Builders of small assembly and packing stations need a compact SCARA robot arm to carry light parts between feeders, fixtures and trays. Their benches have no room for a control cabinet, so the controller has to be part of the robot. It works two shifts in dry indoor air at up to 40 °C, and one fitter and a helper must be able to set it in place.

It bolts to plates drilled for M8 on 120 × 120 or 135 × 120 mm. Grippers have the ISO 9409-1-40-4-M6 pattern and need two 6 mm air lines and a 15-pole D-sub socket on the moving arm. Mains comes by an IEC C14 inlet, data by RJ45. Stop circuits have two channels, to ISO 10218-1, and a held load must not sink when power fails.

The maker machines and assembles small automation. It has no gear cutting or grinding, and can pay only for plastic moulds without slides. It will build 1,000 a year, at a works cost of about €3,500.

| Target | Value |
|---|---|
| Reach | 400 mm |
| Vertical stroke | 150 mm |
| Payload | 3 kg, 0.01 kg m² about the tool axis |
| Work area | from 160 mm to full reach, 120° to each side |
| Vertical force at the tool | 150 N |
| Repeatability | ±0.02 mm |
| Duty, full payload | 40 cycles/min: 25 mm up, 300 across with a 180° turn, 25 down, and back |
| Supply | 230 V single phase, 800 W |
| Fixed body with its sockets, in plan | at most 280 × 160 mm |
| Height over the bench | at most 700 mm |
| Mass | at most 18 kg |

**Design reasoning**

**What one cycle asks of the joints**

Forty cycles a minute leave 0.75 s each way. I give the crossing 0.4 s and the two short lifts and the gripper the rest. At full reach 300 mm is 0.77 rad, so the shoulder accelerates at 4 × 0.77 / 0.4² = 19 rad/s². The payload contributes 3 × 0.4² = 0.48 kg m². A forearm of about 4.6 kg, an inner arm and the rotor bring the total to an estimated 1.15 kg m², so the shoulder needs about 22 N m. The elbow, held stiff in the same move, needs about 7 N m. Turning the payload 180° in 0.4 s takes 0.01 × 4 × 3.14 / 0.4² = 0.8 N m.

Repeatability of ±0.02 mm at 400 mm is 10 arcseconds. A planetary gearbox with 3 arcminutes of play would lose 0.35 mm, so both arm joints get strain wave reducers.

**Where the controller goes**

The pedestal is already filled by the shoulder motor and the power supply. A box behind the column would add at least 110 mm, the smallest side of the housing that the boards need, to a body already 253 mm long, and break the 280 mm limit. I put the drives in a housing above the shoulder, carried by a column at the rear. The inner arm is 37 mm high and swings in the slot between, with 4 mm above and below it. The column limits the sweep: the controller ends it at 132° each way, about 5° before the arm meets its buffers, which the work area allows.

The links are 225 and 175 mm. With the elbow at 140° the tool comes to 145 mm from the shoulder axis.

**Shoulder and elbow**

The shoulder has a 400 W motor under a size 20 unit, 50 to 1. The motor gives 1.27 × 50 = 64 N m before losses; the reducer is rated at 25 N m and 55 N m peak, against the 22 needed. Twelve M3 screws on a 62 mm circle carry the peak: 55 / 0.031 / 12 = 148 N each, held by friction, which at class 8.8 gives about 2,200 × 0.15 = 330 N.

The elbow motor could stand at the shoulder and drive through a belt. It weighs about 0.56 kg, so moving it saves only 0.56 × 0.225² = 0.03 kg m², and belt stretch would enter the tool's position. It therefore stands on the elbow: 150 W into a size 17 unit rated at 16 N m. Motor, flange and wave generator lift out together, the generator through a 43.5 mm bore, while the reducer stays bolted.

**One shaft that lifts and turns**

A separate screw and spline shaft would need a yoke and a wider nose. I buy one 16 mm shaft with both tracks and two rotary nuts. Turning the spline nut alone also lifts the shaft by 16 mm a turn, so the controller must turn both nuts together.

The 100 W lift motor drives the screw nut by belt, 28 to 42 teeth: 0.32 × 1.5 × 2π / 0.016 = 188 N, or 150 N after 20 % losses. A brake of 0.5 N m on its shaft holds 295 N at the screw.

Roll uses another 100 W motor at 10 to 1, rated at 2.9 N m. A single 3GT stage from 16 teeth would need a 160-tooth pulley, 153 mm across, in a forearm chassis 128 mm wide. Two stages, 20 to 64 and 16 to 50, fit.

**Leads over the joints**

Motors on the joint axes block the way through the reducers. Thirteen leads and tubes instead pass through a 33 mm conduit that arches from the shoulder axis to the elbow axis. Because its legs stand on those axes, turning a joint only twists the harness. Clips deep in the housing and the forearm spread 272° over 0.77 m, or 353° a metre. That calls for torsion cable rated at 360° a metre.

The lead to the arm's D-sub socket has 15 cores, as eight would leave seven poles dead. Cores of 0.08 mm², 0.65 mm over their insulation, bundle to 4.7 × 0.65 = 3.1 mm. With a 0.45 mm sheath the lead is 4 mm thick and fits its lane in the conduit. Such cores serve sensors and small valves.

**Power and heat**

Mains enters at the rear of the pedestal and feeds a tray with filter, 24 V supply and power board. The 325 V bus rises through the column to four drive boards on one heat sink. A 60 mm fan blows into its fins, and two 40 mm fans exhaust through the side covers. These covers are flame-retardant PC-ABS. Earth runs from the inlet to the column, and on to the housing frame, the forearm chassis and the three steel panels.

**What cost does to the castings**

Milled from solid, the pedestal alone would start as 245 × 140 × 241 mm of aluminium, 22 kg. At 1,000 a year the cost aim favours gravity dies. Pedestal, housing frame, inner arm and forearm chassis are A356 with at least 1.5° of draft, milled where other pieces fit. The pedestal's room is formed by a sand core.

The plastic covers draw straight off their moulds, so none needs a slide. Panels, lids and motor plates are laser cut. With no gear cutting in house, the large pulleys are turned from bought toothed bar in 6061. Hubs and the intermediate shaft are turned C45. Motors, reducers, screw-spline, belts, brake, fans, supply and connectors are bought.

**Assembly and service**

The shoulder unit is built on its plate and lowered into the pedestal; the inner arm bolts on above. The forearm gets its drives on the bench and is bolted on from below. The housing, with its boards in place, goes on the column from above, and the power tray goes up from beneath. Then the forearm cover passes over harness and panel; for service it slides up the conduit. The side covers open to the drive, controller and safety boards and the encoder cell, and the fuse is reached from outside. The power tray comes out only with the robot off its bench.

**Check against the brief**

- Reach 400 mm and stroke 150 mm: met. The tool face travels from 25 to 175 mm above the bench.
- Work area: met as drawn, 145 to 400 mm and 132° to each side, with the elbow bent to suit the side; the larger stops named below may trim this. Full shoulder and elbow travel cannot be combined toward the rear, where the tool would enter the housing; the controller must get a keep-out zone there.
- Payload and duty: torques are within the ratings for the full-reach cycle above; heating, life and settling are to be tested. At the bottom of the stroke 3 kg pulls sideways with 23 N on 190 mm of shaft, which bends 0.1 mm, or more if the payload's centre hangs below the tool face, and must settle.
- Vertical force 150 N: to be tested. The lift drive gives it downward at its rating; upward, with 3.5 kg to carry as well, it needs 184 N, which only its 450 N peak covers. How long the motor can bear that has to be worked out, and the buyer asked how long he pushes upward; if it falls short, the motor must be larger. At full reach the force loads the shoulder bearing with a further 60 N m, to be checked against its tilting rating.
- Repeatability: to be tested.
- Load held without power: not met. Roll has no brake. A mass of 3.5 kg tries to unscrew the shaft with 0.09 N m, which only the friction of the 10 to 1 drive resists. The roll motor must get a spring-applied brake; a tenth of the lift's 0.5 N m would hold the load five times over. A motor with a brake built in is about 30 mm longer, and the harness crosses some 5 mm above the present one. Another way for the harness, or another place for the brake, has to be worked out.
- Supply of 230 V and 800 W: met for the duty, where shoulder and roll peak at 22 × 3.85 + 0.8 × 15.7 = 97 W and the 24 V supply gives at most 50 W. All four motors at their ratings make 750 W, which leaves nothing for losses, so the controller must cap their joint power. Running at 40 °C is to be tested.
- Body 253 × 140 mm with its sockets, of 280 × 160, and height 618 mm, of 700: met.
- Mass: met, about 16 kg by estimate against 18, or 8 kg each for the fitter and a helper.
- Bench holes, tool pattern, air and sockets: met. All 15 poles of the arm's socket are wired, to a 16-pole plug on the controller board.
- Two-channel stops: provided; conformity is to be tested.
- Cost: not costed; quotes have to be gathered and summed against the €3,500 before release. Cast bodies, toothed bar, laser-cut sheet and one 40 mm motor flange size for three axes serve it.

Three weak spots remain. At full reach and speed the loaded arm brings about 30 J to the shoulder's buffers, more than they are likely to absorb. The elbow's urethane stop absorbs an estimated 3 to 5 J, while 3 kg at full elbow speed carries 6 J by itself. The controller has to slow either joint first, and a loaded crash calls for inspection. That fails if the controller does, so both stops must be enlarged to catch the loaded arm at full speed with its motor still driving, and be proved by crash tests. They may use up the 12° of shoulder and 5° of elbow travel beyond the work area, but no more; a layout must show that this is enough. The harness has only 2 % in hand on its twist rating, so the controller must also keep the two joint angles from adding up to more than 240°, or 312° a metre, which the work area never needs.

The roll brake, the larger stops and these limits in the controller are not yet in the model that follows, and I will not release it without them.

design.py (build123d, millimetres) builds the pieces and their assembly, and ends with product, the parts list, where each made piece names the folder of its shop programs. Its other words: bodies: what moves as one, the first standing still; joins: how the copies of a body hold; joints: a tree, each at 0 in the pose drawn; stops: copies that meet at the end of a range; loops: pins that close a linkage; couples: gears, screws, belts and cables; cables: drawn only; order: each copy with the way it comes from, and how far; show: about six seconds of the product at work; stands: false if it is held, hung or bolted down; mounted: what a wall, door or bench holds; yearly: how many are made in a year; spec: the ratings, loads, sizes and flows of such a product; drives: what moves each axis; tools: tool points with their payload; unit: two parts of one bought reducer or screw. Part 1 of 5:

FILE: design.py
"""Four-axis SCARA with its controller in the body: reach 400 mm, stroke 150 mm, payload 3 kg."""
import functools
import math
from collections import namedtuple

from build123d import *


# Castings and covers have their origin on their own joint axis, at table level; the other pieces on their seating face.
CUT, KEEP = Mode.SUBTRACT, Mode.INTERSECT
PITCH = {3: 0.5, 4: 0.7, 5: 0.8, 6: 1.0}  # ISO coarse threads
NORMAL = {"+X": (1, 0, 0), "-X": (-1, 0, 0), "+Y": (0, 1, 0), "-Y": (0, -1, 0), "+Z": (0, 0, 1), "-Z": (0, 0, -1)}
# A set of like holes. kind: tap, drill or ream; at: places on the other two axes; side: the way their face looks;
# sink: diameter of a countersink; bore: diameter and depth of a counterbore.
Holes = namedtuple("Holes", "kind d at side face depth through sink bore", defaults=(False, 0, None))


def polar(r, angle, centre=(0, 0)):
    return centre[0] + r * math.cos(math.radians(angle)), centre[1] + r * math.sin(math.radians(angle))


def circle_of(d, count, first=0, centre=(0, 0)):
    return [polar(d / 2, first + k * 360 / count, centre) for k in range(count)]


def both_sides(*points):
    return [(x, side * y) for x, y in points for side in (-1, 1)]


def grid(us, vs):
    return [(u, v) for u in us for v in vs]


def moved_by(points, by):
    return [(u + by[0], v + by[1]) for u, v in points]


# ---- Axes
INNER_LINK, OUTER_LINK = 225, 175
ELBOW_ANGLE = 38
SHOULDER_RANGE, ELBOW_RANGE, ROLL_RANGE = 132, 140, 360
LIFT_UP, LIFT_DOWN, LIFT_SPARE = 42, 108, 3  # the stroke, and the way from each of its ends to the stop
DRAFT = 1.5  # castings
SINK_M3, SINK_M4 = 6.8, 9.1  # ISO 10642 heads
LEAD_IN, SMALL_LEAD_IN = 0.5, 0.3
EDGE_BREAK = 0.3  # on the cut edges that a hand meets
PLATE_T, MOTOR_PLATE_T, PANEL_T = 3, 5, 1.5  # lids; motor plates; connector panels and brackets

# ---- Heights above the table
FOOT_T, SEAT_Z, DECK_Z = 8, 185, 196
ARM_LOW, ARM_TOP, SLOT_TOP = 200, 237, 241
HOUSING_TOP, HOUSING_REAR_TOP = 422, 367

# ---- Pedestal
HALF_WIDTH, FOOT_WAIST = 55, 45  # half widths at the top and at the foot
FLARE_LOW, FLARE_TOP, SCOOP_R = 128, 174, 38.5
CREASE_LOW_X, CREASE_SWEEP = 30, 62
REAR_LOW_X, REAR_X, REAR_STEP = 170, 189, (146, 187)
FOOT_FRONT, FOOT_HALF, WASHER_SEAT_Z = -41, 70, FOOT_T - 0.8
COLUMN_PLAN = [(78, 0), (127, 52), (139, 56)]  # nose, shoulder and run-out of the wedge
COLUMN_NOSE_R = 22
PEDESTAL_WALL, CAST_STOCK = 5, 1.5
SEAT_END_X, DECK_END_X, DECK_HALF = 47.5, 85, 52
SHOULDER_BORE, SHOULDER_BORE_LOW = 80, 169
BOTTOM_MOUTH, BOTTOM_RECESS = (0, 160, 35), (-8, 165, 45)  # from x, to x, half width
BOTTOM_Z = 0.5  # the bottom plate stays clear of the table
TRAY_Z = BOTTOM_Z + PLATE_T
LOW_WINDOW, LOW_PANEL, LOW_PANEL_X = (22, 128, 28), (14, 136, 38), 168  # from z, to z, half width
COLUMN_DUCT, COLUMN_DUCT_D = (157, 0), 26
FOOT_HOLES = Holes("drill", 9, both_sides((-20, 60), (100, 60), (115, 60)), "-Z", 0, FOOT_T, True)  # M8 on 120 and 135 x 120
FOOT_DOWELS = Holes("ream", 6, both_sides((-6, 55)), "-Z", 0, FOOT_T + 0.5, True)
BOTTOM_TAPS = Holes("tap", 3, both_sides((10, 40), (75, 40), (140, 40)), "-Z", TRAY_Z, 6)
SEAT_TAPS = Holes("tap", 4, both_sides((-35, 35), (8, 49), (38, 49)), "+Z", SEAT_Z, 8.5)
SEAT_DOWEL = Holes("ream", 4, [(23, 47)], "+Z", SEAT_Z, 6)
DECK_TAPS = Holes("tap", 3, both_sides((60, 47), (80, 47)), "+Z", DECK_Z - PLATE_T, 6, True)
COLUMN_FLANGE = 12
COLUMN_TAPS = Holes("tap", 6, both_sides((134, 42.5), (162, 42.5)), "+Z", SLOT_TOP, COLUMN_FLANGE, True)
COLUMN_DOWELS = Holes("ream", 5, both_sides((148, 42.5)), "+Z", SLOT_TOP, 7)
COLUMN_EARTH = Holes("tap", 4, [(135, -16), (135, 16), (115, 16), (130, 0)], "+Z", SLOT_TOP, COLUMN_FLANGE, True)  # inlet, lower panel, supply, housing
CUSHIONS, CUSHION_D, CUSHION_L = both_sides((118, 39)), 16, 40  # urethane rods in the column's flanks, which stop the inner arm
LOW_PANEL_TAPS = Holes("tap", 3, grid((-33, 33), (20, 75, 130)), "+X", LOW_PANEL_X, 6, True)

# ---- Controller housing
HOUSING_FRONT, HOUSING_CORNER, ROOF_FLAT_END = -41, 16, 25
FRAME_HALF, FRAME_WALL, FRAME_FLOOR, FRAME_REAR_WALL, WEB_T = 49, 3.8, 5, 7, 4  # walls
FRAME_PAD_X, FRAME_PAD_T = 102, 12  # the floor over the column
WEB_WINDOWS = [(-18, 60, 366, 412), (148, 172, 262, 370)]
SINK_FAN, SINK_FAN_S, SINK_FAN_T, SINK_FAN_PITCH, SINK_FAN_WINDOW = (28, 307), 60, 15, 50, 57  # it blows through the web into the heat sink's fins
COVER_WALL, COVER_EDGE_R = 2.5, 3
COVER_SCREWS = [(-30, 378), (-30, 276), (179, 361), (176, 258)]
VENT, VENT_RINGS, VENT_SLOT_W, VENT_EYE = (-2, 399.5), ((17, 32), (9, 24)), 3.4, 4.5  # radius and half angle of each ring
GROOVE = [(-46, 267.5), (15, 267.5), (136, 344), (193, 344)]
GROOVE_R, GROOVE_W, GROOVE_DEPTH = 85, 3, 0.9
FAN, FAN_S, FAN_T, FAN_PITCH, FAN_BOSS, FAN_COLLAR, FAN_THROAT = (-2, 397.5), 40, 10, 32, 6, 2, 37.4
FAN_SCREWS = moved_by([(-FAN_PITCH / 2, -FAN_PITCH / 2), (FAN_PITCH / 2, -FAN_PITCH / 2)], FAN)
HIGH_WINDOW, HIGH_PANEL, HIGH_PANEL_X = (270, 348, 33), (264, 354, 43), REAR_X - PANEL_T
FRAME_SEAT_Z, FRAME_SEAT_Y, FRAME_SEAT_R = SLOT_TOP + FRAME_PAD_T - 1, 35, 3.5  # the flats under the column's screws, milled in from the sides
FRAME_SEAT = (COLUMN_TAPS.at[0][0] - 13, COLUMN_TAPS.at[2][0] + 9, FRAME_SEAT_Z, FRAME_SEAT_Z + 12)
FRAME_BOLTS = Holes("drill", 6.6, COLUMN_TAPS.at, "-Z", SLOT_TOP, FRAME_PAD_T + 1, True)
FRAME_DOWEL = COLUMN_DOWELS._replace(at=COLUMN_DOWELS.at[:1], side="-Z")  # one dowel places the frame
FRAME_SLOT = moved_by([(0, -0.5), (0, 0.5)], COLUMN_DOWELS.at[1])  # the other stands in a slot that points at the first, and only keeps it from turning
FRAME_DUCT_D, FRAME_DUCT_TOP, LINER_BORE, LINER_L = 26, 270, 24, 14  # milled up through the web, and lined with a bush
COVER_TAPS = [Holes("tap", 4, COVER_SCREWS, side, face, 9.5) for side, face in (("-Y", -FRAME_HALF), ("+Y", FRAME_HALF))]
HIGH_PANEL_TAPS = Holes("tap", 3, grid((-38, 38), (272, 346)), "+X", HIGH_PANEL_X, 6, True)

# ---- Conduit
CONDUIT_D, CONDUIT_BORE, CONDUIT_SPRING_Z, CONDUIT_GRIP, CONDUIT_CATCH = 33, 28, 489, 22, 0.5
FITTING_D, FITTING_H, FITTING_FOOT, FITTING_THREAD, SWIVEL_RISER = 45, 43, 8, 36, 14  # M36 x 1.5
# Lanes in the conduit at the shoulder, as place and diameter
OUTER_LANES = list(zip(circle_of(20, 8, 22.5), (4.5, 4.5, 5, 6, 5, 6, 4.5, 5)))
INNER_LANES, EARTH_LANE = list(zip(circle_of(6.8, 4, 45), (4, 3, 2.5, 2.5))), (polar(12, 90), 2.5)
# The harness lies loose in conduit and fittings. Two P-clips grip it, deep in the housing and in the forearm, so that it twists over 770 mm
GRIP_L, BAND_T, BAND_REACH, HARNESS_BEND = 10, 1, 21, 30  # reach: from a clip's middle to its screw
BAND_R, BAND_EAR_T = CONDUIT_BORE / 2 + BAND_T, 2 * BAND_T
WEB_CLIP_BOSS, WEB_CLIP_BOSS_D = 3, 10
WEB_CLIP_TAP = Holes("tap", 4, [(116, 363)], "-Y", -WEB_T / 2 - WEB_CLIP_BOSS, WEB_T + WEB_CLIP_BOSS, True)
CLIP_POSTS = (90, 50)  # the user panel's front post is in two lengths, with the forearm's clip between them

# ---- Strain wave units; z runs from the circular spline's seat to the flexspline's brim
Reducer = namedtuple("Reducer", "spline_d spline_t ring_d length brim_t teeth_d in_circle in_count in_first out_circle in_seal out_seal hub_d hub_circle hub_flange")
SIZE_20 = Reducer(70, 7.5, 90, 29, 3, 50.8, 62, 12, 0, 84, 52, 72, 24, 31, 37)
SIZE_17 = Reducer(60, 6.5, 80, 26, 3, 43.2, 54, 8, 22.5, 74, 45, 62, 14, 21, 27)
REDUCER_RATIO, OUT_BOLTS, CAM_T, HUB_FLANGE_T = 50, 12, 8, 4
SEAL_CORD, SEAL_GROOVE_W, SEAL_GROOVE_DEPTH = 1.5, 2.1, 1.15
BRIM_Z = 219.5  # both brims lie here, in the inner arm
SHOULDER_SPLINE_Z, ELBOW_SPLINE_Z = BRIM_Z - SIZE_20.length, BRIM_Z + SIZE_17.length

# ---- AC servo motors; z = 0 is the flange face, the shaft points to +z
Motor = namedtuple("Motor", "side body_d length flange_t pilot circle shaft_d shaft_l key_w key_depth key_l end_screw sockets")
SHOULDER_MOTOR = Motor(60, 60, 105, 7.5, 50, 70, 14, 30, 5, 3, 16, 5, ((34, -8), (34, 8)))
ELBOW_MOTOR = Motor(40, 42, 88, 5, 30, 46, 8, 25, 3, 1.8, 12, 3, ((24, 0), (-24, 0)))
LIFT_MOTOR = Motor(40, 42, 68, 5, 30, 46, 8, 35, 0, 0, 0, 0, ELBOW_MOTOR.sockets)
ROLL_MOTOR = Motor(40, 42, 68, 5, 30, 46, 8, 25, 0, 0, 0, 0, ELBOW_MOTOR.sockets)
PILOT_H, ENCODER_L, SHAFT_FLAT, SOCKET_L = 2.5, 20, 0.5, 14
SHOULDER_MOTOR_Z, ELBOW_MOTOR_Z, LIFT_MOTOR_Z, ROLL_MOTOR_Z = 179, 257, 318, 274

# ---- Shoulder plate; z = 0 is its seat on the pedestal
SHOULDER_PLATE_T, SHOULDER_SPIGOT_H = DECK_Z - SEAT_Z, SEAT_Z - SHOULDER_MOTOR_Z
SHOULDER_FLOOR = SHOULDER_SPLINE_Z - SEAT_Z
PLATE_BOLTS = Holes("drill", 4.5, SEAT_TAPS.at, "+Z", SHOULDER_PLATE_T, SHOULDER_PLATE_T, True, bore=(7.5, 4.4))
PLATE_DOWEL = Holes("ream", 4, SEAT_DOWEL.at, "-Z", 0, 5.5)
PLATE_SPLINE_BOLTS = Holes("drill", 3.4, circle_of(SIZE_20.in_circle, SIZE_20.in_count), "-Z", -SHOULDER_SPIGOT_H, SHOULDER_SPIGOT_H + SHOULDER_FLOOR, True, bore=(6, 3.3))
PLATE_MOTOR_TAPS = Holes("tap", 4, circle_of(SHOULDER_MOTOR.circle, 4, 45), "-Z", -SHOULDER_SPIGOT_H, 7.8)
ZERO_PIN_D, SHOULDER_ZERO_R, ELBOW_ZERO_R = 4, 50.5, 48.5  # a pin through the inner arm finds J1 at 0 and J2 at 90 degrees
PLATE_ZERO = Holes("ream", ZERO_PIN_D, [(-SHOULDER_ZERO_R, 0)], "+Z", SHOULDER_PLATE_T, 6)

# ---- Inner arm
ARM_R1, ARM_R2, ARM_WAIST, ARM_STEP, ARM_WALL = 48, 43, 38.5, 2.5, 5
ARM_CREASE, ARM_CREASE_R = [(-225, 227.5), (-165, 227.5), (-58, 199), (-40, 199)], 170
ARM_POCKETS = [(-170, -146), (-141, -109), (-103, -57)]  # between the ribs
ARM_CAP_D1, ARM_CAP_D2, ARM_DISH_D1, ARM_DISH_D2, ARM_WEB = 92, 81, 56, 46, 6.5
ELBOW = (-INNER_LINK, 0)
BUFFER_AT, BUFFER_D, BUFFER_H, BUFFER_GROOVE = (-106, 0), 18, 7, (3, 4, 17)  # the head of the elbow's stop pin; its groove: from z, to z, diameter
# The pin's shank stands in a urethane spring inside the arm; the head gives way by 2 mm, and then the shank bears on the arm's roof
SPRING_D, SPRING_BORE, SPRING_L, SPRING_SQUEEZE, BUFFER_PLAY = 32, 13.5, 25, 0.3, 1.75  # ISO 10069-1
SPRING_TOP, SPRING_BOSS_D, BUFFER_WASHER_T = ARM_TOP - ARM_WALL, 42, 2
BUFFER_SHANK_L = ARM_WALL + SPRING_L - SPRING_SQUEEZE
ARM_BOLT_GRIP = 10
ARM_BOLTS_1 = Holes("drill", 3.4, circle_of(SIZE_20.out_circle, OUT_BOLTS), "+Z", ARM_TOP - PLATE_T, ARM_TOP - PLATE_T - BRIM_Z, True, bore=(6, ARM_TOP - PLATE_T - BRIM_Z - ARM_BOLT_GRIP))
ARM_BOLTS_2 = Holes("drill", 3.4, circle_of(SIZE_17.out_circle, OUT_BOLTS, 0, ELBOW), "-Z", ARM_LOW + PLATE_T, BRIM_Z - ARM_LOW - PLATE_T, True, bore=(6, BRIM_Z - ARM_LOW - PLATE_T - ARM_BOLT_GRIP))
CAP_SCREWS_1, CAP_SCREWS_2 = grid((-11, 11), (-34, 34)), circle_of(60, 4, 45)
CAP_TAPS_1 = Holes("tap", 3, CAP_SCREWS_1, "+Z", ARM_TOP - PLATE_T, 6)
CAP_TAPS_2 = Holes("tap", 3, moved_by(CAP_SCREWS_2, ELBOW), "-Z", ARM_LOW + PLATE_T, 6)
BUFFER_HOLE = Holes("drill", SPRING_BORE + 2 * BUFFER_PLAY, [BUFFER_AT], "+Z", ARM_TOP, ARM_WALL + CAST_STOCK, True)
BUFFER_TAP = Holes("tap", 6, [(0, 0)], "-Z", -BUFFER_SHANK_L, 12)
ARM_ZEROS = Holes("ream", ZERO_PIN_D, [(-SHOULDER_ZERO_R, 0), (ELBOW_ZERO_R - INNER_LINK, 0)], "+Z", ARM_TOP, ARM_TOP - ARM_LOW, True)

# ---- Forearm: x runs from the quill toward the elbow, which is at 0
QUILL = (-OUTER_LINK, 0)
NOSE_R, FLANK_R, FLANK_CENTRE, TAIL_X = 47, 100, (-42, 36), 42
CHASSIS_LOW, CHASSIS_FLOOR, CHASSIS_TOP, CHASSIS_WALL = 241, 246, 280, 4
RIM_LOW, RIM_TOP, RIM_OUT = 275, 283, 2
HOOD_TOP, HOOD_FLAT_END, HOOD_R, HOOD_EDGE_R, HOOD_DRAFT = 397, -45, 245, 4.5, 2
HOOD_CORNER_R, BELLY_CORNER_R = 1.3, 1  # half the wall, in the corners where the covers' walls meet
HOOD_SCREWS, HOOD_GROOVE_W = both_sides((-131, 47.5), (-8, 51.5)), 11
TURRET_D, TURRET_TOP, TURRET_BORE, TURRET_CAP_H, TURRET_BLEND = 48, 402, 40, 14, 4
USER_PANEL_PLAN, USER_PANEL_R = [(-106, 10), (-78, 27), (29, 25.5)], 8
PAD_FRONT_Z, PAD_SLOPE, PAD_NOTCH_X, PAD_NOTCH_W = 403.5, 2.2, -88, 8
PANEL_POSTS, PANEL_EARTH = [*both_sides((23, 20)), (-87, -13.5)], (-59, -21.5)  # the user panel stands on three posts, and the cover passes over it
LAMP, AIR_PORTS, USER_SOCKET, BRAKE_BUTTON = (-94, 0), [(-74, -10), (-74, 6.5)], (-52, 0), (-33, -14)
BELLY_D, BELLY_H, SNOUT_D, SNOUT_LOW, BELLY_TAIL, BELLY_WALL = 78, 13, 48, 211, (-104, 17, 10, 7), 2  # tail: end, half width, depths

# ---- Ball screw-spline 16 x 16 with rotary nuts
QUILL_D, QUILL_BORE, QUILL_LEAD, QUILL_LOW, QUILL_L = 16, 11, 16, 139, 376
NUT_BODY_D, NUT_BODY_H, NUT_FLANGE_D, NUT_FLANGE_T, NUT_CIRCLE, NUT_SPIGOT_D, NUT_SPIGOT_H = 42, 14, 54, 4, 48, 32.5, 3
SPLINE_NUT_LOW, SPLINE_NUT_L, SPLINE_NUT_CIRCLE = 215, 46.4, 25
SCREW_NUT_LOW, SCREW_NUT_L, SCREW_NUT_CIRCLE = 310, 38, 25.5
COLLAR_D, COLLAR_H, SLIT_W, CLAMP_OFFSET, CLAMP_SEAT, CLAMP_TURN = 30, 12, 1.5, 11.5, 4.5, -122
FLANGE_D, FLANGE_T, FLANGE_HUB_D, FLANGE_H, FLANGE_LIP = 50, 12, 32, 32, 6
FLANGE_CIRCLE, FLANGE_PILOT_D, FLANGE_PILOT_H = 40, 25, 4  # ISO 9409-1-40-4-M6, with its pin hole
FLANGE_Z, COLLAR_Z = QUILL_LOW - FLANGE_LIP, QUILL_LOW + QUILL_L - COLLAR_H
RING_D, RING_BORE, RING_T = 28, 18, 5  # stop rings
COLLAR_CLAMP = Holes("tap", 4, [(CLAMP_OFFSET, COLLAR_H / 2)], "+Y", -SLIT_W / 2, 11, True)
FLANGE_CLAMP = Holes("tap", 4, [(CLAMP_OFFSET, 23)], "+Y", -SLIT_W / 2, 12, True)
FLANGE_SET_SCREW = Holes("tap", 4, [(0, 23)], "-X", -FLANGE_HUB_D / 2, 9, True)
FLANGE_TAPS = Holes("tap", 6, circle_of(FLANGE_CIRCLE, 4, 45), "+Z", FLANGE_T, FLANGE_T, True, bore=(7.5, 1))
FLANGE_PIN = Holes("ream", 6, [(FLANGE_CIRCLE / 2, 0)], "-Z", 0, 7)

# ---- Belts: pitch, width, teeth of the belt, of the large and of the small pulley, height of the middle
Belt = namedtuple("Belt", "pitch width teeth large small z")
LIFT_BELT, FIRST_BELT, SECOND_BELT = Belt(3, 10, 121, 42, 28, 303), Belt(2, 10, 110, 64, 20, 254.5), Belt(3, 15, 73, 50, 16, 268.5)
# The round teeth of 2GT and 3GT, by their pitch: height, tip radius, width at the foot, cord's height over the foot, back over the cord
Tooth = namedtuple("Tooth", "height tip_r foot cord back")
TOOTH = {2: Tooth(0.75, 0.555, 1.2, 0.254, 0.38), 3: Tooth(1.14, 0.85, 1.82, 0.381, 0.88)}
GROOVE_PLAY, GROOVE_FLARE, FLANK_LEAN, RIM_LEAD_IN = 0.04, 0.08, 15, 0.8
MOTOR_OFFSET = 30


def pitch_r(belt, teeth):
    return belt.pitch * teeth / (2 * math.pi)


def pulley_d(belt, teeth):
    return round(2 * (pitch_r(belt, teeth) - TOOTH[belt.pitch].cord), 2)


def centres(belt):
    """The distance of the axes at which the belt is taut."""
    big, small, c = pitch_r(belt, belt.large), pitch_r(belt, belt.small), belt.pitch * belt.teeth / 2
    for _ in range(20):
        a = math.asin((big - small) / c)
        c = (belt.pitch * belt.teeth - big * (math.pi + 2 * a) - small * (math.pi - 2 * a)) / (2 * math.cos(a))
    return c


IDLER = (QUILL[0] + centres(SECOND_BELT), 0)  # the intermediate shaft
LIFT_ANGLE, ROLL_ANGLE = math.degrees(math.asin(MOTOR_OFFSET / centres(LIFT_BELT))), -math.degrees(math.asin(MOTOR_OFFSET / centres(FIRST_BELT)))
LIFT_AT, ROLL_AT = polar(centres(LIFT_BELT), LIFT_ANGLE, QUILL), polar(centres(FIRST_BELT), ROLL_ANGLE, IDLER)
SPLINE_PULLEY_Z, SPLINE_PULLEY_H, SPLINE_PULLEY_WEB = SPLINE_NUT_LOW + SPLINE_NUT_L - NUT_SPIGOT_H, 19, 5
SCREW_PULLEY_H, SCREW_PULLEY_WEB, PULLEY_BORE = 16, 9, 17.5
IDLER_PULLEY_Z, IDLER_PULLEY_H, PINION_H, IDLER_D = 249, 11, 17, 8
IDLER_HOUSING_Z, IDLER_HOUSING_H, IDLER_HOUSING_D, IDLER_EAR_T, IDLER_EAR_Y = 279, 16, 30, 5, 33
BEARING_D, BEARING_W, BEARING_FLANGE_D, BEARING_FLANGE_T, BEARING_SEAT = 22, 7, 25, 1.5, 22.02  # F608; its outer ring slides in, and is glued
BRAKE_D, BRAKE_L, BRAKE_CIRCLE, BRAKE_Z = 46, 22, 40, 290
MOUNT_D, MOUNT_BORE, MOUNT_H, MOUNT_ROOF = 54, 35, LIFT_MOTOR_Z - BRAKE_Z - MOTOR_PLATE_T, 7
SUPPORT_D, SUPPORT_BORE, SUPPORT_Z, SUPPORT_H, SUPPORT_ROOF = 74, 58, 251, 74, 6
SPIGOT_D = SUPPORT_BORE - 0.08  # on the chassis
SLEEVE_Z, SLEEVE_D, SLEEVE_FLANGE_D, SLEEVE_FLANGE_T, SLEEVE_CIRCLE = SUPPORT_Z + SUPPORT_H, 39, 62, 2.5, 55
SLEEVE_H = COLLAR_Z - LIFT_DOWN - LIFT_SPARE - RING_T - SLEEVE_Z
SLOT_PLAY, POST_D = 3, 10  # travel of the plates that tension the belts

# ---- Holes of the forearm
LIFT_POSTS = Holes("tap", 4, [(-82, 46.5), (-84, 17), (-17, 38)], "+Z", BRAKE_Z, 8)
ROLL_POSTS = Holes("tap", 4, [(-88, -44), (-58, -2), (-28, -44)], "+Z", ROLL_MOTOR_Z - MOTOR_PLATE_T, 8)
IDLER_POSTS = Holes("tap", 4, both_sides((IDLER[0], IDLER_EAR_Y)), "+Z", IDLER_HOUSING_Z, 9)
PANEL_POST_TAP = Holes("tap", 4, PANEL_POSTS[2:], "+Z", HOOD_TOP - sum(CLIP_POSTS) - BAND_EAR_T, 7.5)
HOOD_TAPS = Holes("tap", 4, HOOD_SCREWS, "+Z", CHASSIS_TOP, 9)
ELBOW_BOSS_D, QUILL_BOSS_D, IDLER_RELIEF_D, IDLER_RELIEF_Z = 70, 78, 44, 247.5
# The elbow motor stands on a flange, and lifts out with it and the wave generator, which is 42.7 across its long axis; every second screw of the circular spline stays in
ADAPTER_Z, ADAPTER_SPIGOT_D, ADAPTER_SPIGOT_H, ADAPTER_SEAL = ELBOW_SPLINE_Z + HUB_FLANGE_T, 43.5, 3.8, 41
ADAPTER_T, ADAPTER_GROOVE_TOP = ELBOW_MOTOR_Z - ADAPTER_Z, -0.8
ELBOW_SPLINE_BOLTS = Holes("drill", 3.4, circle_of(SIZE_17.in_circle, SIZE_17.in_count, SIZE_17.in_first), "+Z", ADAPTER_Z, ADAPTER_Z - ELBOW_SPLINE_Z, True)
ADAPTER_BOLTS = Holes("drill", 3.4, ELBOW_SPLINE_BOLTS.at[::2], "+Z", ADAPTER_T, ADAPTER_T, True)
ADAPTER_RELIEFS = ADAPTER_BOLTS._replace(d=6.5, at=ELBOW_SPLINE_BOLTS.at[1::2])
ELBOW_MOTOR_TAPS = ADAPTER_BOLTS._replace(kind="tap", d=4, at=circle_of(ELBOW_MOTOR.circle, 4, 45))
ADAPTER_POST_TAPS = ELBOW_MOTOR_TAPS._replace(at=PANEL_POSTS[:2])
CHASSIS_EARTH = Holes("tap", 4, both_sides((2, 41.5)), "+Z", ELBOW_MOTOR_Z, 6)  # from the conduit, and to the user panel
CHASSIS_ZERO = Holes("ream", ZERO_PIN_D, [(0, -ELBOW_ZERO_R)], "-Z", CHASSIS_LOW, 6)
NUT_SCREWS = circle_of(NUT_CIRCLE, 6)
SPLINE_NUT_TAPS = Holes("tap", 3, moved_by(NUT_SCREWS, QUILL), "-Z", CHASSIS_LOW, 7)
SUPPORT_SCREWS = [polar((SUPPORT_D + SUPPORT_BORE) / 4, a) for a in (65, 140, 220, 295)]
SUPPORT_BOLTS = Holes("drill", 4.5, moved_by(SUPPORT_SCREWS, QUILL), "-Z", CHASSIS_LOW, SUPPORT_Z - CHASSIS_LOW, True, bore=(7.5, 4.4))
BELLY_TAPS = Holes("tap", 3, [polar(34, a, QUILL) for a in (90, 180, 270)], "-Z", CHASSIS_LOW, 7)
IDLER_ACCESS = Holes("drill", 10, [IDLER], "-Z", CHASSIS_LOW, CHASSIS_FLOOR - CHASSIS_LOW, True)
SUPPORT_TAPS = Holes("tap", 4, SUPPORT_SCREWS, "-Z", 0, 10)
SCREW_NUT_TAPS = Holes("tap", 3, NUT_SCREWS, "+Z", SUPPORT_H, SUPPORT_ROOF, True)
SLEEVE_TAPS = Holes("tap", 3, circle_of(SLEEVE_CIRCLE, 2, 90), "+Z", SUPPORT_H, SUPPORT_ROOF, True)
SLEEVE_BOLTS = Holes("drill", 3.4, SLEEVE_TAPS.at, "+Z", SLEEVE_FLANGE_T, SLEEVE_FLANGE_T, True)
SPLINE_PULLEY_BOLTS = Holes("drill", 3.4, circle_of(SPLINE_NUT_CIRCLE, 4, 45), "+Z", NUT_SPIGOT_H + SPLINE_PULLEY_WEB, SPLINE_PULLEY_WEB, True)
SCREW_PULLEY_BOLTS = Holes("drill", 3.4, circle_of(SCREW_NUT_CIRCLE, 4, 45), "+Z", NUT_SPIGOT_H + SCREW_PULLEY_WEB, SCREW_PULLEY_WEB, True)
MOUNT_MOTOR_TAPS = Holes("tap", 4, circle_of(LIFT_MOTOR.circle, 4, 45), "+Z", MOUNT_H, 8.5)
MOUNT_TAPS = Holes("tap", 3, [polar(22.5, LIFT_ANGLE + a) for a in (-95, -28, 28, 95)], "-Z", 0, 6)
BRAKE_TAPS = Holes("tap", 3, circle_of(BRAKE_CIRCLE, 3, LIFT_ANGLE), "-Z", 0, MOTOR_PLATE_T, True)
ROLL_MOTOR_TAPS = Holes("tap", 4, circle_of(ROLL_MOTOR.circle, 4, 45), "+Z", MOTOR_PLATE_T, MOTOR_PLATE_T, True)
IDLER_END_TAP = Holes("tap", 3, [(0, 0)], "-Z", 0, 8)
IDLER_KEY, IDLER_KEY_DEPTH, IDLER_KEY_L, IDLER_SHORT, CLIP_D, CLIP_W = 2, 1.2, 8, 0.3, 7.6, 0.9  # DIN 6885, DIN 471

# ---- Electronics
BOARD_T, JACK_POST, DRIVE_POST, SAFETY_POST, CONTROL_POST = 1.6, 6, 10, 10, 22  # the safety board's pins stand 3.5 clear of the heat sink's screws
SINK_X, SINK_Z, SINK_H, SINK_DEPTH, SINK_BASE, SINK_GAPS, FIN_PITCH, FIN_T = -21, 258, 98, 14, 5, 10, 7.8, 2
DRIVE_SIZE, DRIVE_PITCH, DRIVE_HOLES = (40, 98), 41, grid((-15.5, 15.5), (-28.5, 28.5))
SINK_L, SINK_MID = 4 * DRIVE_PITCH, SINK_Z + SINK_H / 2
DRIVE_X = [SINK_X + DRIVE_PITCH * (k + 0.5) for k in range(4)]  # J2, J3, J4, J1
MODULE_SIZE, MODULE_AT, MODULE_ROWS, MODULE_SCREWS = (22, 44.4, 5.4), (1.45, 0), (-12.02, 13.22), both_sides((0, 19.65))  # SDIP-25L
MODULE_LEADS = [(MODULE_ROWS[0], y) for y in (-20.6, -15.9, -11.2, -6.5, 0, 6.5, 11.2, 15.9, 20.6)]  # its power pins
MODULE_ACCESS = 5.8  # its screws go in through the board
SINK_SCREWS = grid((10, 122), (SINK_Z + 4.5, SINK_Z + SINK_H - 4.5))
SINK_TAPS = Holes("tap", 4, moved_by(SINK_SCREWS, (-SINK_X, -SINK_MID)), "+Y", 0, 9.5)
SINK_POST_TAPS = Holes("tap", 3, [(x - SINK_X + u, v) for x in DRIVE_X for u, v in DRIVE_HOLES], "-Y", -SINK_DEPTH, SINK_BASE, True)
SINK_MODULE_TAPS = SINK_POST_TAPS._replace(at=[(x - SINK_X + u, v) for x in DRIVE_X for u, v in moved_by(MODULE_SCREWS, MODULE_AT)])
WEB_BOLTS = Holes("drill", 4.5, SINK_SCREWS, "+Y", WEB_T / 2, WEB_T, True)
WEB_EARTH = Holes("drill", 4.5, [(92, 398), (72, 402), (110, 394)], "+Y", WEB_T / 2, WEB_T, True)  # from the pedestal, to the forearm, and to the upper panel
CONTROL_AT, SAFETY_AT, LOGIC_SIZE, LOGIC_HOLES = (18, 308), (102, 308), (82, 104), grid((-36.5, 36.5), (-47.5, 47.5))
CONTROL_TAPS = Holes("tap", 3, moved_by(LOGIC_HOLES, CONTROL_AT), "+Y", WEB_T / 2, WEB_T, True)
SAFETY_TAPS = CONTROL_TAPS._replace(at=moved_by(LOGIC_HOLES, SAFETY_AT))
SINK_FAN_TAPS = CONTROL_TAPS._replace(at=moved_by(grid(*[(-SINK_FAN_PITCH / 2, SINK_FAN_PITCH / 2)] * 2), SINK_FAN))
BATTERY_AT, BATTERY_SCREWS = (114, 373), both_sides((0, 22))  # behind the far cover, where all is low voltage
BATTERY_TAPS = CONTROL_TAPS._replace(at=moved_by([(v, u) for u, v in BATTERY_SCREWS], BATTERY_AT))
TRAY_X, TRAY_TOP, TRAY_Y, TRAY_FOOT, BEND_R = (44, 137), 183, 1, 22, 1.5  # the power bracket
SUPPLY_AT, SUPPLY_SIZE, SUPPLY_SCREWS = (92, 66), (82, 99, 30), [(0, -29), (0, 26)]
POWER_AT, POWER_SIZE, POWER_HOLES = (90, 86), (92, 152), both_sides((-41.5, 36.5), (-5, 71.5), (41.5, 71.5))
RESISTOR_AT, RESISTOR_SCREWS, RESISTOR_SIZE = (22, 0), both_sides((0, 27)), (16, 44, 16)  # on the bottom plate, which takes its heat
FILTER_AT, FILTER_SCREWS, TRAY_DUCT, TRAY_SCREWS = (106, 169), [(-24, 0), (24, 0)], (62, 172), [(60, -13), (92, -13), (124, -13)]
# Kinds of plug: what is bought, its size and grams, and its larger holes in the board. Header and plug are drawn mated
VH_PITCH, VH_ROW = 3.96, 0.55
Plug = namedtuple("Plug", "name size grams holes", defaults=((),))
PLUGS = {
    "motor": Plug("Micro-Fit 3.0, 4 of 8 poles, side entry, 600 V 8.5 A", (15.7, 13, 9), 3, [((-2.34, 1.74), 3), ((2.36, 1.74), 3)]),
    "bus": Plug("Micro-Fit 3.0, 8 of 10 poles, 600 V 8.5 A", (18.7, 8.3, 17.6), 4),
    "resistor": Plug("Micro-Fit 3.0, 2 of 4 poles, 600 V 8.5 A", (9.7, 8.3, 17.6), 2),
    "power": Plug("JST VH, 2 of 3 poles, 250 V 10 A", (11.8, 8.5, 14), 2, [((k * VH_PITCH, VH_ROW), 1.7) for k in (-1, 1)]),
    "supply": Plug("JST VH, 2 poles, 10 A", (7.9, 8.5, 14), 1.5, [((k * VH_PITCH / 2, VH_ROW), 1.7) for k in (-1, 1)]),
    "encoder": Plug("JST XH, 6 poles, side entry", (17.4, 11, 7), 1.5),
    "twin": Plug("JST XH, 2 poles", (7.4, 5.8, 10), 0.4),
    "signal": Plug("JST XH, 6 poles", (17.4, 5.8, 10), 1),
    "relay": Plug("JST XH, 7 poles", (19.9, 5.8, 10), 1.1),
    "link": Plug("JST XH, 8 poles", (22.4, 5.8, 10), 1.2),
    "cell": Plug("JST PH, 2 poles", (5.9, 4.5, 8), 0.2),
    "tool": Plug("JST PHD, 15 of 16 poles", (17.9, 5, 8.8), 1),
    "chain": Plug("JST PHD, 10 poles", (11.9, 5, 8.8), 0.7),
    "guard": Plug("JST PHD, 9 of 12 poles", (13.9, 5, 8.8), 0.8),
    "field": Plug("JST PHD, 14 poles", (15.9, 5, 8.8), 0.9),
    "pendant": Plug("JST PHD, 16 poles", (17.9, 5, 8.8), 1),
}
Header = namedtuple("Header", "reference kind at turn", defaults=(0,))
DRIVE_PLUGS = [Header("J1", "motor", (-10, 42)), Header("J2", "encoder", (9.5, 43.5)), Header("J3", "bus", (-9.5, -42.5)), Header("J4", "chain", (11, -42.5))]
CONTROL_PLUGS = [Header("J1", "link", (-19, -46)), Header("J2", "chain", (4, -46)), Header("J3", "cell", (20, -46)), Header("J4", "signal", (-26, 20)), Header("J5", "field", (-21, 47)), Header("J6", "tool", (24, 47))]
SAFETY_PLUGS = [Header("J1", "supply", (-26, -44)), Header("J2", "pendant", (-11, -45)), Header("J3", "link", (26, -37)), Header("J4", "guard", (-23, 46)), Header("J5", "signal", (-4.5, 46)),
                Header("J6", "relay", (10, -45)), *(Header(f"J{7 + k}", "twin", (10 + 9 * k, 46)) for k in range(3))]
POWER_PLUGS = [Header("J1", "power", (12, 68)), Header("J2", "resistor", (21.5, -19), 180), Header("J3", "bus", (13, -68)), Header("J4", "relay", (41.5, -13), 90), Header("J5", "supply", (40, -60.5)),
               Header("J6", "twin", (41, 42), 90)]
TERMINAL_PITCH = 9.5  # of the supply's barrier strip
# Rear panels: places as (y, z)
PENDANT, PENDANT_SCREWS = (-10, 44), grid((-11.5, 11.5), (-11.5, 11.5))
INLET, INLET_CUT, INLET_SCREWS, EARTH_SCREW = (0, 99), (27.5, 47.5), [(-20, 0), (20, 0)], (18, 62)  # IEC 60320 C14
REAR_AIR, REAR_SOCKETS, REAR_LAN, REAR_EARTH = [(-24, 337), (-7.5, 337)], [(-16.5, 310), (16.5, 310)], (12, 285), (20, 298.5)
DSUB_SCREWS, DSUB_CUT, LAN_SCREWS, LAN_CUT = [(-12.5, 0), (12.5, 0)], (18.5, 10), [(-13.5, 0), (13.5, 0)], (15, 14)  # D-sub shell E, RJ45
CLINCH_HOLE, GROMMET_HOLE, TOOTHED_T, LUG_T = 4.2, 14, 0.5, 0.8
AIR_THREAD, LAMP_THREAD, BUTTON_THREAD, PENDANT_BORE = 12, 12, 8, 20


# ---- Features, used inside a BuildPart

def rod(d, low, high, at=((0, 0),), mode=Mode.ADD, on=Plane.XY, draft=0):
    """Round bars from low to high; with draft they narrow on the way."""
    with BuildSketch(on.offset(low)) as s:
        with Locations(*at):
            Circle(d / 2)
    extrude(s.sketch, amount=abs(high - low), dir=on.z_dir * math.copysign(1, high - low), taper=draft, mode=mode)


def prism(outline, low, high, mode=Mode.ADD, on=Plane.XY, draft=0):
    """An outline drawn at low and pulled to high; with draft it narrows on the way."""
    way = on.z_dir * math.copysign(1, high - low)
    for face in (on.offset(low).location * outline).faces():
        face = face if face.normal_at().dot(way) > 0 else -face
        extrude(face, amount=abs(high - low), dir=way, taper=draft, mode=mode)


def polygon(points, rounds=()):
    """A closed outline; rounds gives corners by their number and a radius."""
    with BuildSketch() as s:
        turn = sum(a[0] * b[1] - a[1] * b[0] for a, b in zip(points, [*points[1:], points[0]]))
        Polygon(*(points if turn > 0 else points[::-1]), align=None)
        for k, r in dict(rounds).items():
            fillet(s.vertices().sort_by_distance((*points[k], 0))[0], r)
    return s.sketch


def oblong(u0, u1, v0, v1, r=0):
    return polygon([(u0, v0), (u1, v0), (u1, v1), (u0, v1)], {k: r for k in range(4) if r})


def centred(w, h, r=0, at=(0, 0)):
    return oblong(at[0] - w / 2, at[0] + w / 2, at[1] - h / 2, at[1] + h / 2, r)


def slot(a, b, w):
    with BuildSketch() as s:
        with Locations(((a[0] + b[0]) / 2, (a[1] + b[1]) / 2)):
            SlotCenterToCenter(math.dist(a, b), w, rotation=math.degrees(math.atan2(b[1] - a[1], b[0] - a[0])))
    return s.sketch


def hexagon(flats):
    return polygon(circle_of(flats / math.cos(math.radians(30)), 6))


def grown(outline, by):
    with BuildSketch() as s:
        add(outline)
        if by:
            offset(amount=by, kind=Kind.INTERSECTION)
    return s.sketch


def turned(points, mode=Mode.ADD, at=(0, 0), rounds=()):
    """A body of revolution about an upright axis, from (radius, z) corners."""
    section = Plane.XZ.shift_origin((0, 0, 0)).location * polygon(points, rounds)
    revolve(Pos(*at) * section, Axis((*at, 0), (0, 0, 1)), mode=mode)


def seat(d, face, floor, at=(0, 0), lead=LEAD_IN):
    """A bore from face to floor, with a lead-in."""
    way = math.copysign(1, floor - face)
    turned([(0, face), (d / 2 + lead, face), (d / 2, face + way * lead), (d / 2, floor), (0, floor)], CUT, at)


def seal_groove(bore, face, way, at=(0, 0)):
    r, floor = bore / 2, face + way * SEAL_GROOVE_DEPTH
    turned([(r, face), (r + SEAL_GROOVE_W, face), (r + SEAL_GROOVE_W, floor), (r, floor)], CUT, at)


def motor_seat(motor, face, floor):
    """The bore for a motor's pilot, with a corner at its mouth for the O-ring."""
    corner = face + math.copysign(SEAL_GROOVE_DEPTH, floor - face)
    rod(motor.pilot + 2 * SEAL_GROOVE_W, face, corner, mode=CUT)
    seat(motor.pilot, corner, floor, lead=SMALL_LEAD_IN)


def point_of(holes, place, out=0):
    """A hole's mouth, or a point so far outside it."""
    axis = "XYZ".index(holes.side[1])
    point = list(place)
    point.insert(axis, holes.face + out * NORMAL[holes.side][axis])
    return tuple(point)


def mouths(holes, out=0):
    """A place at each hole, with z pointing out of it."""
    return [Plane(point_of(holes, p, out), z_dir=NORMAL[holes.side]).location for p in holes.at]


def drilled(holes):
    """The diameter and full depth of the drill that starts these holes."""
    if holes.kind == "tap":
        return round(holes.d - PITCH[holes.d], 2), holes.depth + (0 if holes.through else 3 * PITCH[holes.d])
    if holes.kind == "ream":
        return round(holes.d - 0.2, 2), holes.depth + (0 if holes.through else 1)
    return holes.d, holes.depth


@functools.cache
def hole_body(holes):
    r, (drill_d, drill_depth) = holes.d / 2, drilled(holes)
    if holes.sink:
        mouth = [(holes.sink / 2, 0), (r, r - holes.sink / 2)]
    elif holes.bore:
        mouth = [(holes.bore[0] / 2, 0), (holes.bore[0] / 2, -holes.bore[1]), (r, -holes.bore[1])]
    else:
        mouth = [(r, 0)]
    if holes.through:
        end = [(r, -holes.depth - 0.5), (0, -holes.depth - 0.5)]
    else:
        step = [(drill_d / 2, -holes.depth), (drill_d / 2, -drill_depth)] if holes.kind != "drill" else []
        end = [(r, -holes.depth), *step, (0, -drill_depth - drill_d / 2 * math.tan(math.radians(20)))]
    with BuildPart() as body:
        turned([(0, 0.5), (mouth[0][0], 0.5), *mouth[bool(not holes.sink):], *end])
    return body.part


def drill(*sets):
    for holes in sets:
        add([place * hole_body(holes._replace(at=())) for place in mouths(holes)], mode=CUT)


def creases(part):
    """The edges at which two faces meet at an angle."""
    sides = {}
    for face in part.faces():
        for edge in face.edges():
            sides.setdefault(edge, []).append(face.normal_at(edge @ 0.5))
    return [edge for edge, normals in sides.items() if normals[0].get_angle(normals[-1]) > 30]


def tangent_of(degrees):
    return math.tan(math.radians(degrees))


FRONT = Plane.XZ  # u is x, v is z; offsets run toward -y
END = Plane.YZ  # u is y, v is z; offsets run toward +x


# ---- Pedestal

def flank(z):
    """The pedestal's half width at a height."""
    return HALF_WIDTH - (HALF_WIDTH - FOOT_WAIST) * (max(FLARE_TOP - z, 0) / (FLARE_TOP - FOOT_T)) ** 2


def scoop(wall):
    """What the scooped front takes from the pedestal, or from its room."""
    sections = []
    for z in range(0, 181, 10):
        r = SCOOP_R + (HALF_WIDTH - 1 - SCOOP_R) * (max(z - FLARE_LOW, 0) / (FLARE_TOP - FLARE_LOW)) ** 2.3
        x = CREASE_LOW_X - CREASE_SWEEP * (z / FLARE_TOP) ** 3.4
        if wall:
            r, x = SCOOP_R + 9 * math.tanh((r - SCOOP_R) / 9), x + 4 + 20 * (z / FLARE_TOP) ** 6
        y = flank(z) if x > 0 else math.sqrt(flank(z) ** 2 - x * x)
        end, swell, power = math.atan2(y, -x), max(math.hypot(x, y) - r, 2), 7 - 3 * (z / FLARE_TOP) ** 4
        steps = [1.12 * math.sin(k * math.pi / 26) / math.sin(12 * math.pi / 26) for k in range(-12, 13)]
        points = [Vector(-math.cos(t * end), math.sin(t * end)) * (r - wall + swell * abs(t) ** power) + (0, 0, z) for t in steps]
        corners = [points[-1], Vector(points[-1].X, 100, z), Vector(-90, 100, z), Vector(-90, -100, z), Vector(points[0].X, -100, z), points[0]]
        sections.append(Wire([Edge.make_spline(points, parameters=steps), *(Edge.make_line(a, b) for a, b in zip(corners, corners[1:]))]))
    return Solid.make_loft(sections)


def pedestal_trunk(wall, low):
    """The leaning flanks and the round, scooped front."""
    top, mid = SLOT_TOP + 10, (low + FLARE_TOP) / 2
    with BuildSketch() as half:
        with BuildLine():
            ThreePointArc(*((flank(z) - wall, z) for z in (low, mid, FLARE_TOP)))
            Polyline((HALF_WIDTH - wall, FLARE_TOP), (HALF_WIDTH - wall, top), (0, top), (0, low), (flank(low) - wall, low))
        make_face()
    with BuildSketch() as whole:
        add(half.sketch)
        mirror(about=Plane.YZ)
    with BuildPart() as trunk:
        revolve(END.location * half.sketch, Axis.Z, 180)
        prism(whole.sketch, 0, REAR_X + 10, on=END)
        add(scoop(wall), mode=CUT)
    return trunk.part


def across(outline, half, draft):
    """A side view pulled both ways from the parting at y = 0."""
    with BuildPart() as body:
        for side in (-1, 1):
            prism(outline, 0, side * half, on=FRONT, draft=draft)
    return body.part


def column_plan(inset):
    nose, shoulder, run_out = COLUMN_PLAN
    half = [shoulder, run_out, (REAR_X + 20, run_out[1])]
    return grown(polygon([nose, *half, *((x, -y) for x, y in half[::-1])], {0: COLUMN_NOSE_R, 1: 14, 6: 14}), -inset)


@functools.cache
def pedestal_outside():
    """The casting's outside, with stock on the foot, the shoulder seat and the column."""
    crown, (step_low, step_high) = HALF_WIDTH * tangent_of(DRAFT), REAR_STEP
    top, rear, rear_low = SLOT_TOP + CAST_STOCK + crown, REAR_X + crown, REAR_LOW_X + crown
    side_view = polygon([(-70, -20), (rear_low, -20), (rear_low, step_low), (rear, step_high), (rear, top), (-70, top)], {2: 25, 3: 25})
    step_x, seat_z = SEAT_END_X - CAST_STOCK - crown, SEAT_Z + CAST_STOCK + crown
    with BuildPart() as air:  # the slot that the inner arm swings in
        add(across(polygon([(-80, seat_z), (step_x, seat_z), (step_x, DECK_Z + crown), (160, DECK_Z + crown), (160, 270), (-80, 270)]), 65, -DRAFT))
        prism(column_plan(0), 180, 280, CUT)
    foot_crown = 60 * tangent_of(DRAFT)
    with BuildPart() as foot:
        add(across(oblong(FOOT_FRONT, REAR_X, -CAST_STOCK - foot_crown, FOOT_T + foot_crown), FOOT_HALF, DRAFT))
        prism(polygon([(-50, 0), (-50, -54), (-30, -FOOT_HALF - 3), (150, -FOOT_HALF - 0.5), (175, -60), (175, 60), (150, FOOT_HALF + 0.5), (-30, FOOT_HALF + 3), (-50, 54)]), -10, 20, KEEP)
        for (x0, y), x1 in ((FOOT_HOLES.at[0], FOOT_HOLES.at[0][0]), (FOOT_HOLES.at[2], FOOT_HOLES.at[4][0])):  # seats for the bolts' washers
            for side in (-1, 1):
                near, far = side * (abs(y) - 9), side * (FOOT_HALF + 5)
                lean = Pos(0, side * abs(y), WASHER_SEAT_Z) * Rot(-side * DRAFT, 0, 0) * Pos(0, -side * abs(y))
                prism(polygon([(x0 - 10.5, far), (x0 - 9.5, near), (x1 + 9.5, near), (x1 + 10.5, far)], {1: 8, 2: 8}), 0, 5, CUT, on=Plane(lean))
    with BuildPart() as body:
        add(pedestal_trunk(0, 4))
        add(air.part, mode=CUT)
        add(foot.part)
        add(across(side_view, FOOT_HALF + 5, DRAFT), mode=KEEP)
    return body.part

@functools.cache
def pedestal_core(prints=8):
    """The room inside, with its openings; they run so far past the outside."""
    rear, rear_low, (step_low, step_high) = REAR_X - PEDESTAL_WALL, LOW_PANEL_X - LOW_PANEL_TAPS.depth, REAR_STEP
    under_seat, under_deck = SEAT_Z - 15, DECK_Z - PLATE_T - DECK_TAPS.depth
    with BuildPart() as room:
        add(pedestal_trunk(PEDESTAL_WALL, 4))
        prism(polygon([(-60, PEDESTAL_WALL + 1), (-12, PEDESTAL_WALL + 1), (-2, FOOT_T + 2), (rear_low, FOOT_T + 2), (rear_low, step_low - 4), (rear, step_high + 2), (rear, SLOT_TOP - COLUMN_FLANGE), (SEAT_END_X + 5, SLOT_TOP - COLUMN_FLANGE),
                       (SEAT_END_X + 5, under_seat), (-60, under_seat)], {3: 4, 4: 20, 5: 20, 6: 4}), -70, 70, KEEP, on=FRONT)
        with BuildPart(mode=CUT):
            prism(oblong(0, 150, -70, 70), under_deck, SLOT_TOP)
            prism(column_plan(PEDESTAL_WALL + 0.5), under_deck, SLOT_TOP, CUT)
        rod(CUSHION_D + 2 * PEDESTAL_WALL, SLOT_TOP - CUSHION_L - PEDESTAL_WALL, SLOT_TOP, CUSHIONS, CUT)
        x0, x1, half = BOTTOM_MOUTH
        prism(oblong(x0, x1, -half, half, 6), -CAST_STOCK - 2 - prints, FOOT_T + 8)
        half = SHOULDER_BORE / 2 - CAST_STOCK
        prism(polygon([(-half, -half), (DECK_END_X - 10, -half), (DECK_END_X - 10, half), (-half, half)], {0: half - 0.01, 1: 8, 2: 8, 3: half - 0.01}), under_seat - 6, DECK_Z + 2 + prints)
        rod(COLUMN_DUCT_D, SLOT_TOP - COLUMN_FLANGE - 5, SLOT_TOP + CAST_STOCK + 2 + prints, [COLUMN_DUCT])
        z0, z1, half = LOW_WINDOW
        prism(oblong(-half, half, z0, z1, 6), rear_low - 5, REAR_LOW_X + 2 + prints, on=END)
    return room.part


def recess_of(sizes, play=0, r=6):
    x0, x1, half = sizes
    return oblong(x0 + play, x1 - play, play - half, half - play, r - play)


def panel_of(sizes, play=0, r=5):
    z0, z1, half = sizes
    return oblong(play - half, half - play, z0 + play, z1 - play, r - play)


def make_pedestal():
    with BuildPart() as pedestal:
        add(pedestal_outside())
        add(pedestal_core(), mode=CUT)
        prism(oblong(-80, 220, -80, 80), 0, -10, CUT)
        prism(oblong(60, 220, -80, 80), SLOT_TOP, SLOT_TOP + 10, CUT)
        prism(oblong(-80, SEAT_END_X, -80, 80), SEAT_Z, SLOT_TOP, CUT)
        prism(recess_of((SEAT_END_X - 10, DECK_END_X, DECK_HALF), r=5), DECK_Z - PLATE_T, DECK_Z + 5, CUT)
        prism(recess_of(BOTTOM_RECESS), 0, TRAY_Z, CUT)
        prism(panel_of(LOW_PANEL), LOW_PANEL_X, LOW_PANEL_X + 6, CUT, on=END)
        seat(SHOULDER_BORE, SEAT_Z, SHOULDER_BORE_LOW)
        rod(CUSHION_D, SLOT_TOP, SLOT_TOP - CUSHION_L, CUSHIONS, CUT)
        drill(FOOT_HOLES, FOOT_DOWELS, BOTTOM_TAPS, SEAT_TAPS, SEAT_DOWEL, DECK_TAPS, COLUMN_TAPS, COLUMN_DOWELS, COLUMN_EARTH, LOW_PANEL_TAPS)
    return pedestal.part


# ---- Controller housing

def housing_outline(inset=0, low=SLOT_TOP, rear=REAR_X):
    run, fall = REAR_X - ROOF_FLAT_END, HOUSING_TOP - HOUSING_REAR_TOP
    r = (run ** 2 + fall ** 2) / (2 * fall)
    with BuildSketch() as s:
        with Locations((ROOF_FLAT_END, HOUSING_TOP - r)):
            Circle(r - inset)
        add(oblong(ROOF_FLAT_END, rear, low, HOUSING_TOP + 5), mode=KEEP)
        front, top = HOUSING_FRONT + inset, HOUSING_TOP - inset
        add(polygon([(front, low), (ROOF_FLAT_END, low), (ROOF_FLAT_END, top), (front, top)], {3: HOUSING_CORNER - inset}))
    return s.sketch


def boss_outline(place, r=5):
    """A cover screw's boss, tied to the nearest wall or corner."""
    x, z = place
    if x < 0:
        return polygon([(HOUSING_FRONT, z - r), (x + r, z - r), (x + r, z + r), (HOUSING_FRONT, z + r)], {1: r - 0.1, 2: r - 0.1})
    way = 1 if z > SINK_MID else -1
    return polygon([(REAR_X, z - way * r), (x - r, z - way * r), (x - r, z + way * 4 * r), (REAR_X, z + way * 4 * r)], {1: r - 0.1})


@functools.cache
def frame_casting():
    crown = FRAME_HALF * tangent_of(DRAFT)
    with BuildSketch() as pocket:
        add(housing_outline(FRAME_WALL, SLOT_TOP + FRAME_FLOOR, REAR_X - FRAME_REAR_WALL))
        add(polygon([(FRAME_PAD_X - 12, SLOT_TOP), (FRAME_PAD_X, SLOT_TOP + FRAME_PAD_T), (REAR_X, SLOT_TOP + FRAME_PAD_T), (REAR_X, SLOT_TOP)]), mode=CUT)
        for place in COVER_SCREWS:
            add(boss_outline(place), mode=CUT)
    with BuildPart() as frame:
        add(across(housing_outline(-crown, SLOT_TOP - 1 - crown, REAR_X + crown), FRAME_HALF, DRAFT))
        for side in (-1, 1):
            prism(pocket.sketch, side * FRAME_HALF, side * WEB_T / 2, CUT, on=FRONT, draft=DRAFT)
        for window in [*(oblong(*sides, 6) for sides in WEB_WINDOWS), disc(SINK_FAN_WINDOW, SINK_FAN)]:
            for side in (-1, 1):
                prism(window, 0, side * WEB_T / 2, CUT, on=FRONT, draft=-10)
        rod(WEB_CLIP_BOSS_D, WEB_T / 2, -WEB_CLIP_TAP.face, WEB_CLIP_TAP.at, on=FRONT, draft=5)
    return frame.part


def make_housing_frame():
    with BuildPart() as frame:
        add(frame_casting())
        prism(oblong(-60, 200, -60, 60), SLOT_TOP, SLOT_TOP - 10, CUT)
        prism(panel_of(HIGH_PANEL), HIGH_PANEL_X, REAR_X + 5, CUT, on=END)
        prism(panel_of(HIGH_WINDOW), HIGH_PANEL_X, REAR_X - 18, CUT, on=END)
        rod(FITTING_D + 1, HOUSING_TOP, HOUSING_TOP + 5, mode=CUT)
        rod(FITTING_THREAD, HOUSING_TOP, HOUSING_TOP - 12, mode=CUT)
        seat(FRAME_DUCT_D, SLOT_TOP, FRAME_DUCT_TOP, COLUMN_DUCT)
        for side in (-1, 1):
            prism(oblong(*FRAME_SEAT, FRAME_SEAT_R), side * FRAME_HALF, side * FRAME_SEAT_Y, CUT, on=FRONT)
        prism(slot(*FRAME_SLOT, FRAME_DOWEL.d), SLOT_TOP, SLOT_TOP + FRAME_DOWEL.depth, CUT)
        drill(FRAME_BOLTS, FRAME_DOWEL, *COVER_TAPS, HIGH_PANEL_TAPS, WEB_BOLTS, CONTROL_TAPS, SAFETY_TAPS, SINK_FAN_TAPS, BATTERY_TAPS, WEB_EARTH, WEB_CLIP_TAP)
    return frame.part


def vent_outline():
    with BuildSketch() as s:
        with Locations(VENT):
            Circle(VENT_EYE / 2)
        for r, half in VENT_RINGS:
            for mid in range(45, 360, 90):
                add(Face(Wire([Edge.make_three_point_arc(*(polar(q, a, VENT) for q, a in arc)) for arc in (
                    ((r + VENT_SLOT_W / 2, mid - half), (r + VENT_SLOT_W / 2, mid), (r + VENT_SLOT_W / 2, mid + half)),
                    ((r + VENT_SLOT_W / 2, mid + half), (r, mid + half + math.degrees(VENT_SLOT_W / 2 / r)), (r - VENT_SLOT_W / 2, mid + half)),
                    ((r - VENT_SLOT_W / 2, mid + half), (r - VENT_SLOT_W / 2, mid), (r - VENT_SLOT_W / 2, mid - half)),
                    ((r - VENT_SLOT_W / 2, mid - half), (r, mid - half - math.degrees(VENT_SLOT_W / 2 / r)), (r + VENT_SLOT_W / 2, mid - half)))])))
    return s.sketch


def side_cover_room(wall):
    """The inside of the near side cover, from its rim out to the wall."""
    with BuildPart() as room:
        prism(housing_outline(wall, SLOT_TOP + wall, REAR_X - wall), FRAME_HALF, HALF_WIDTH - wall, on=FRONT, draft=1)
    return room.part


@functools.cache
def make_near_cover():
    inner = HALF_WIDTH - COVER_WALL
    up, down = moved_by(GROOVE, (0, GROOVE_W / 2)), moved_by(GROOVE, (0, -GROOVE_W / 2))
    with BuildPart() as cover:
        prism(housing_outline(), FRAME_HALF, HALF_WIDTH, on=FRONT, draft=1)
        face_edges = cover.faces().sort_by(Axis.Y)[0].edges()
        fillet([e for e in face_edges if e.center().Z > SLOT_TOP + 1 and e.center().X < REAR_X - 1], COVER_EDGE_R)
        add(side_cover_room(COVER_WALL), mode=CUT)
        rod(10, inner, FRAME_HALF, COVER_SCREWS, on=FRONT, draft=1)
        collar = centred(FAN_THROAT + 2 * FAN_COLLAR, FAN_THROAT + 2 * FAN_COLLAR, 3, FAN) - centred(FAN_THROAT, FAN_THROAT + 10, 3, (FAN[0], FAN[1] + 5))  # the fan seals on it; the roof shuts its top
        prism(collar & oblong(HOUSING_FRONT, REAR_X, SLOT_TOP, FAN[1] + FAN_S / 2 - 3), inner, inner - FAN_BOSS, on=FRONT, draft=1)
        rod(6, inner, inner - FAN_BOSS, FAN_SCREWS, on=FRONT, draft=1)
        rod(2.2, inner - FAN_BOSS, inner + 0.8, FAN_SCREWS, CUT, on=FRONT)
        prism(polygon(up + down[::-1], {k: GROOVE_R for k in (1, 2, 5, 6)}), HALF_WIDTH - GROOVE_DEPTH, HALF_WIDTH + 1, CUT, on=FRONT)
        prism(vent_outline(), inner, HALF_WIDTH + 1, CUT, on=FRONT)
        drill(Holes("drill", 4.5, COVER_SCREWS, "-Y", -HALF_WIDTH, HALF_WIDTH - FRAME_HALF, True, SINK_M4))
    return cover.part


def make_far_cover():
    with BuildPart() as cover:
        add(mirror(make_near_cover(), Plane.XZ, mode=Mode.PRIVATE))
    return cover.part


# ---- Inner arm

def arm_plan(inset=0, swell=0):
    """The two bosses and the beam between them, which is inset for the lower band."""
    root, waist = polar(ARM_R1, 92.7), (-INNER_LINK, ARM_WAIST)
    with BuildSketch() as s:
        Circle(ARM_R1 + swell)
        with Locations(ELBOW):
            Circle(ARM_R2 + swell)
        add(polygon([(root[0], inset - root[1] + 0.01), (root[0], root[1] - inset - 0.01), (waist[0], waist[1] - inset), (waist[0], inset - waist[1])]))
        fillet([v for v in s.vertices() if -INNER_LINK + 5 < v.X < -INNER_LINK / 2 and abs(v.Y) > 10], 25)
    return s.sketch
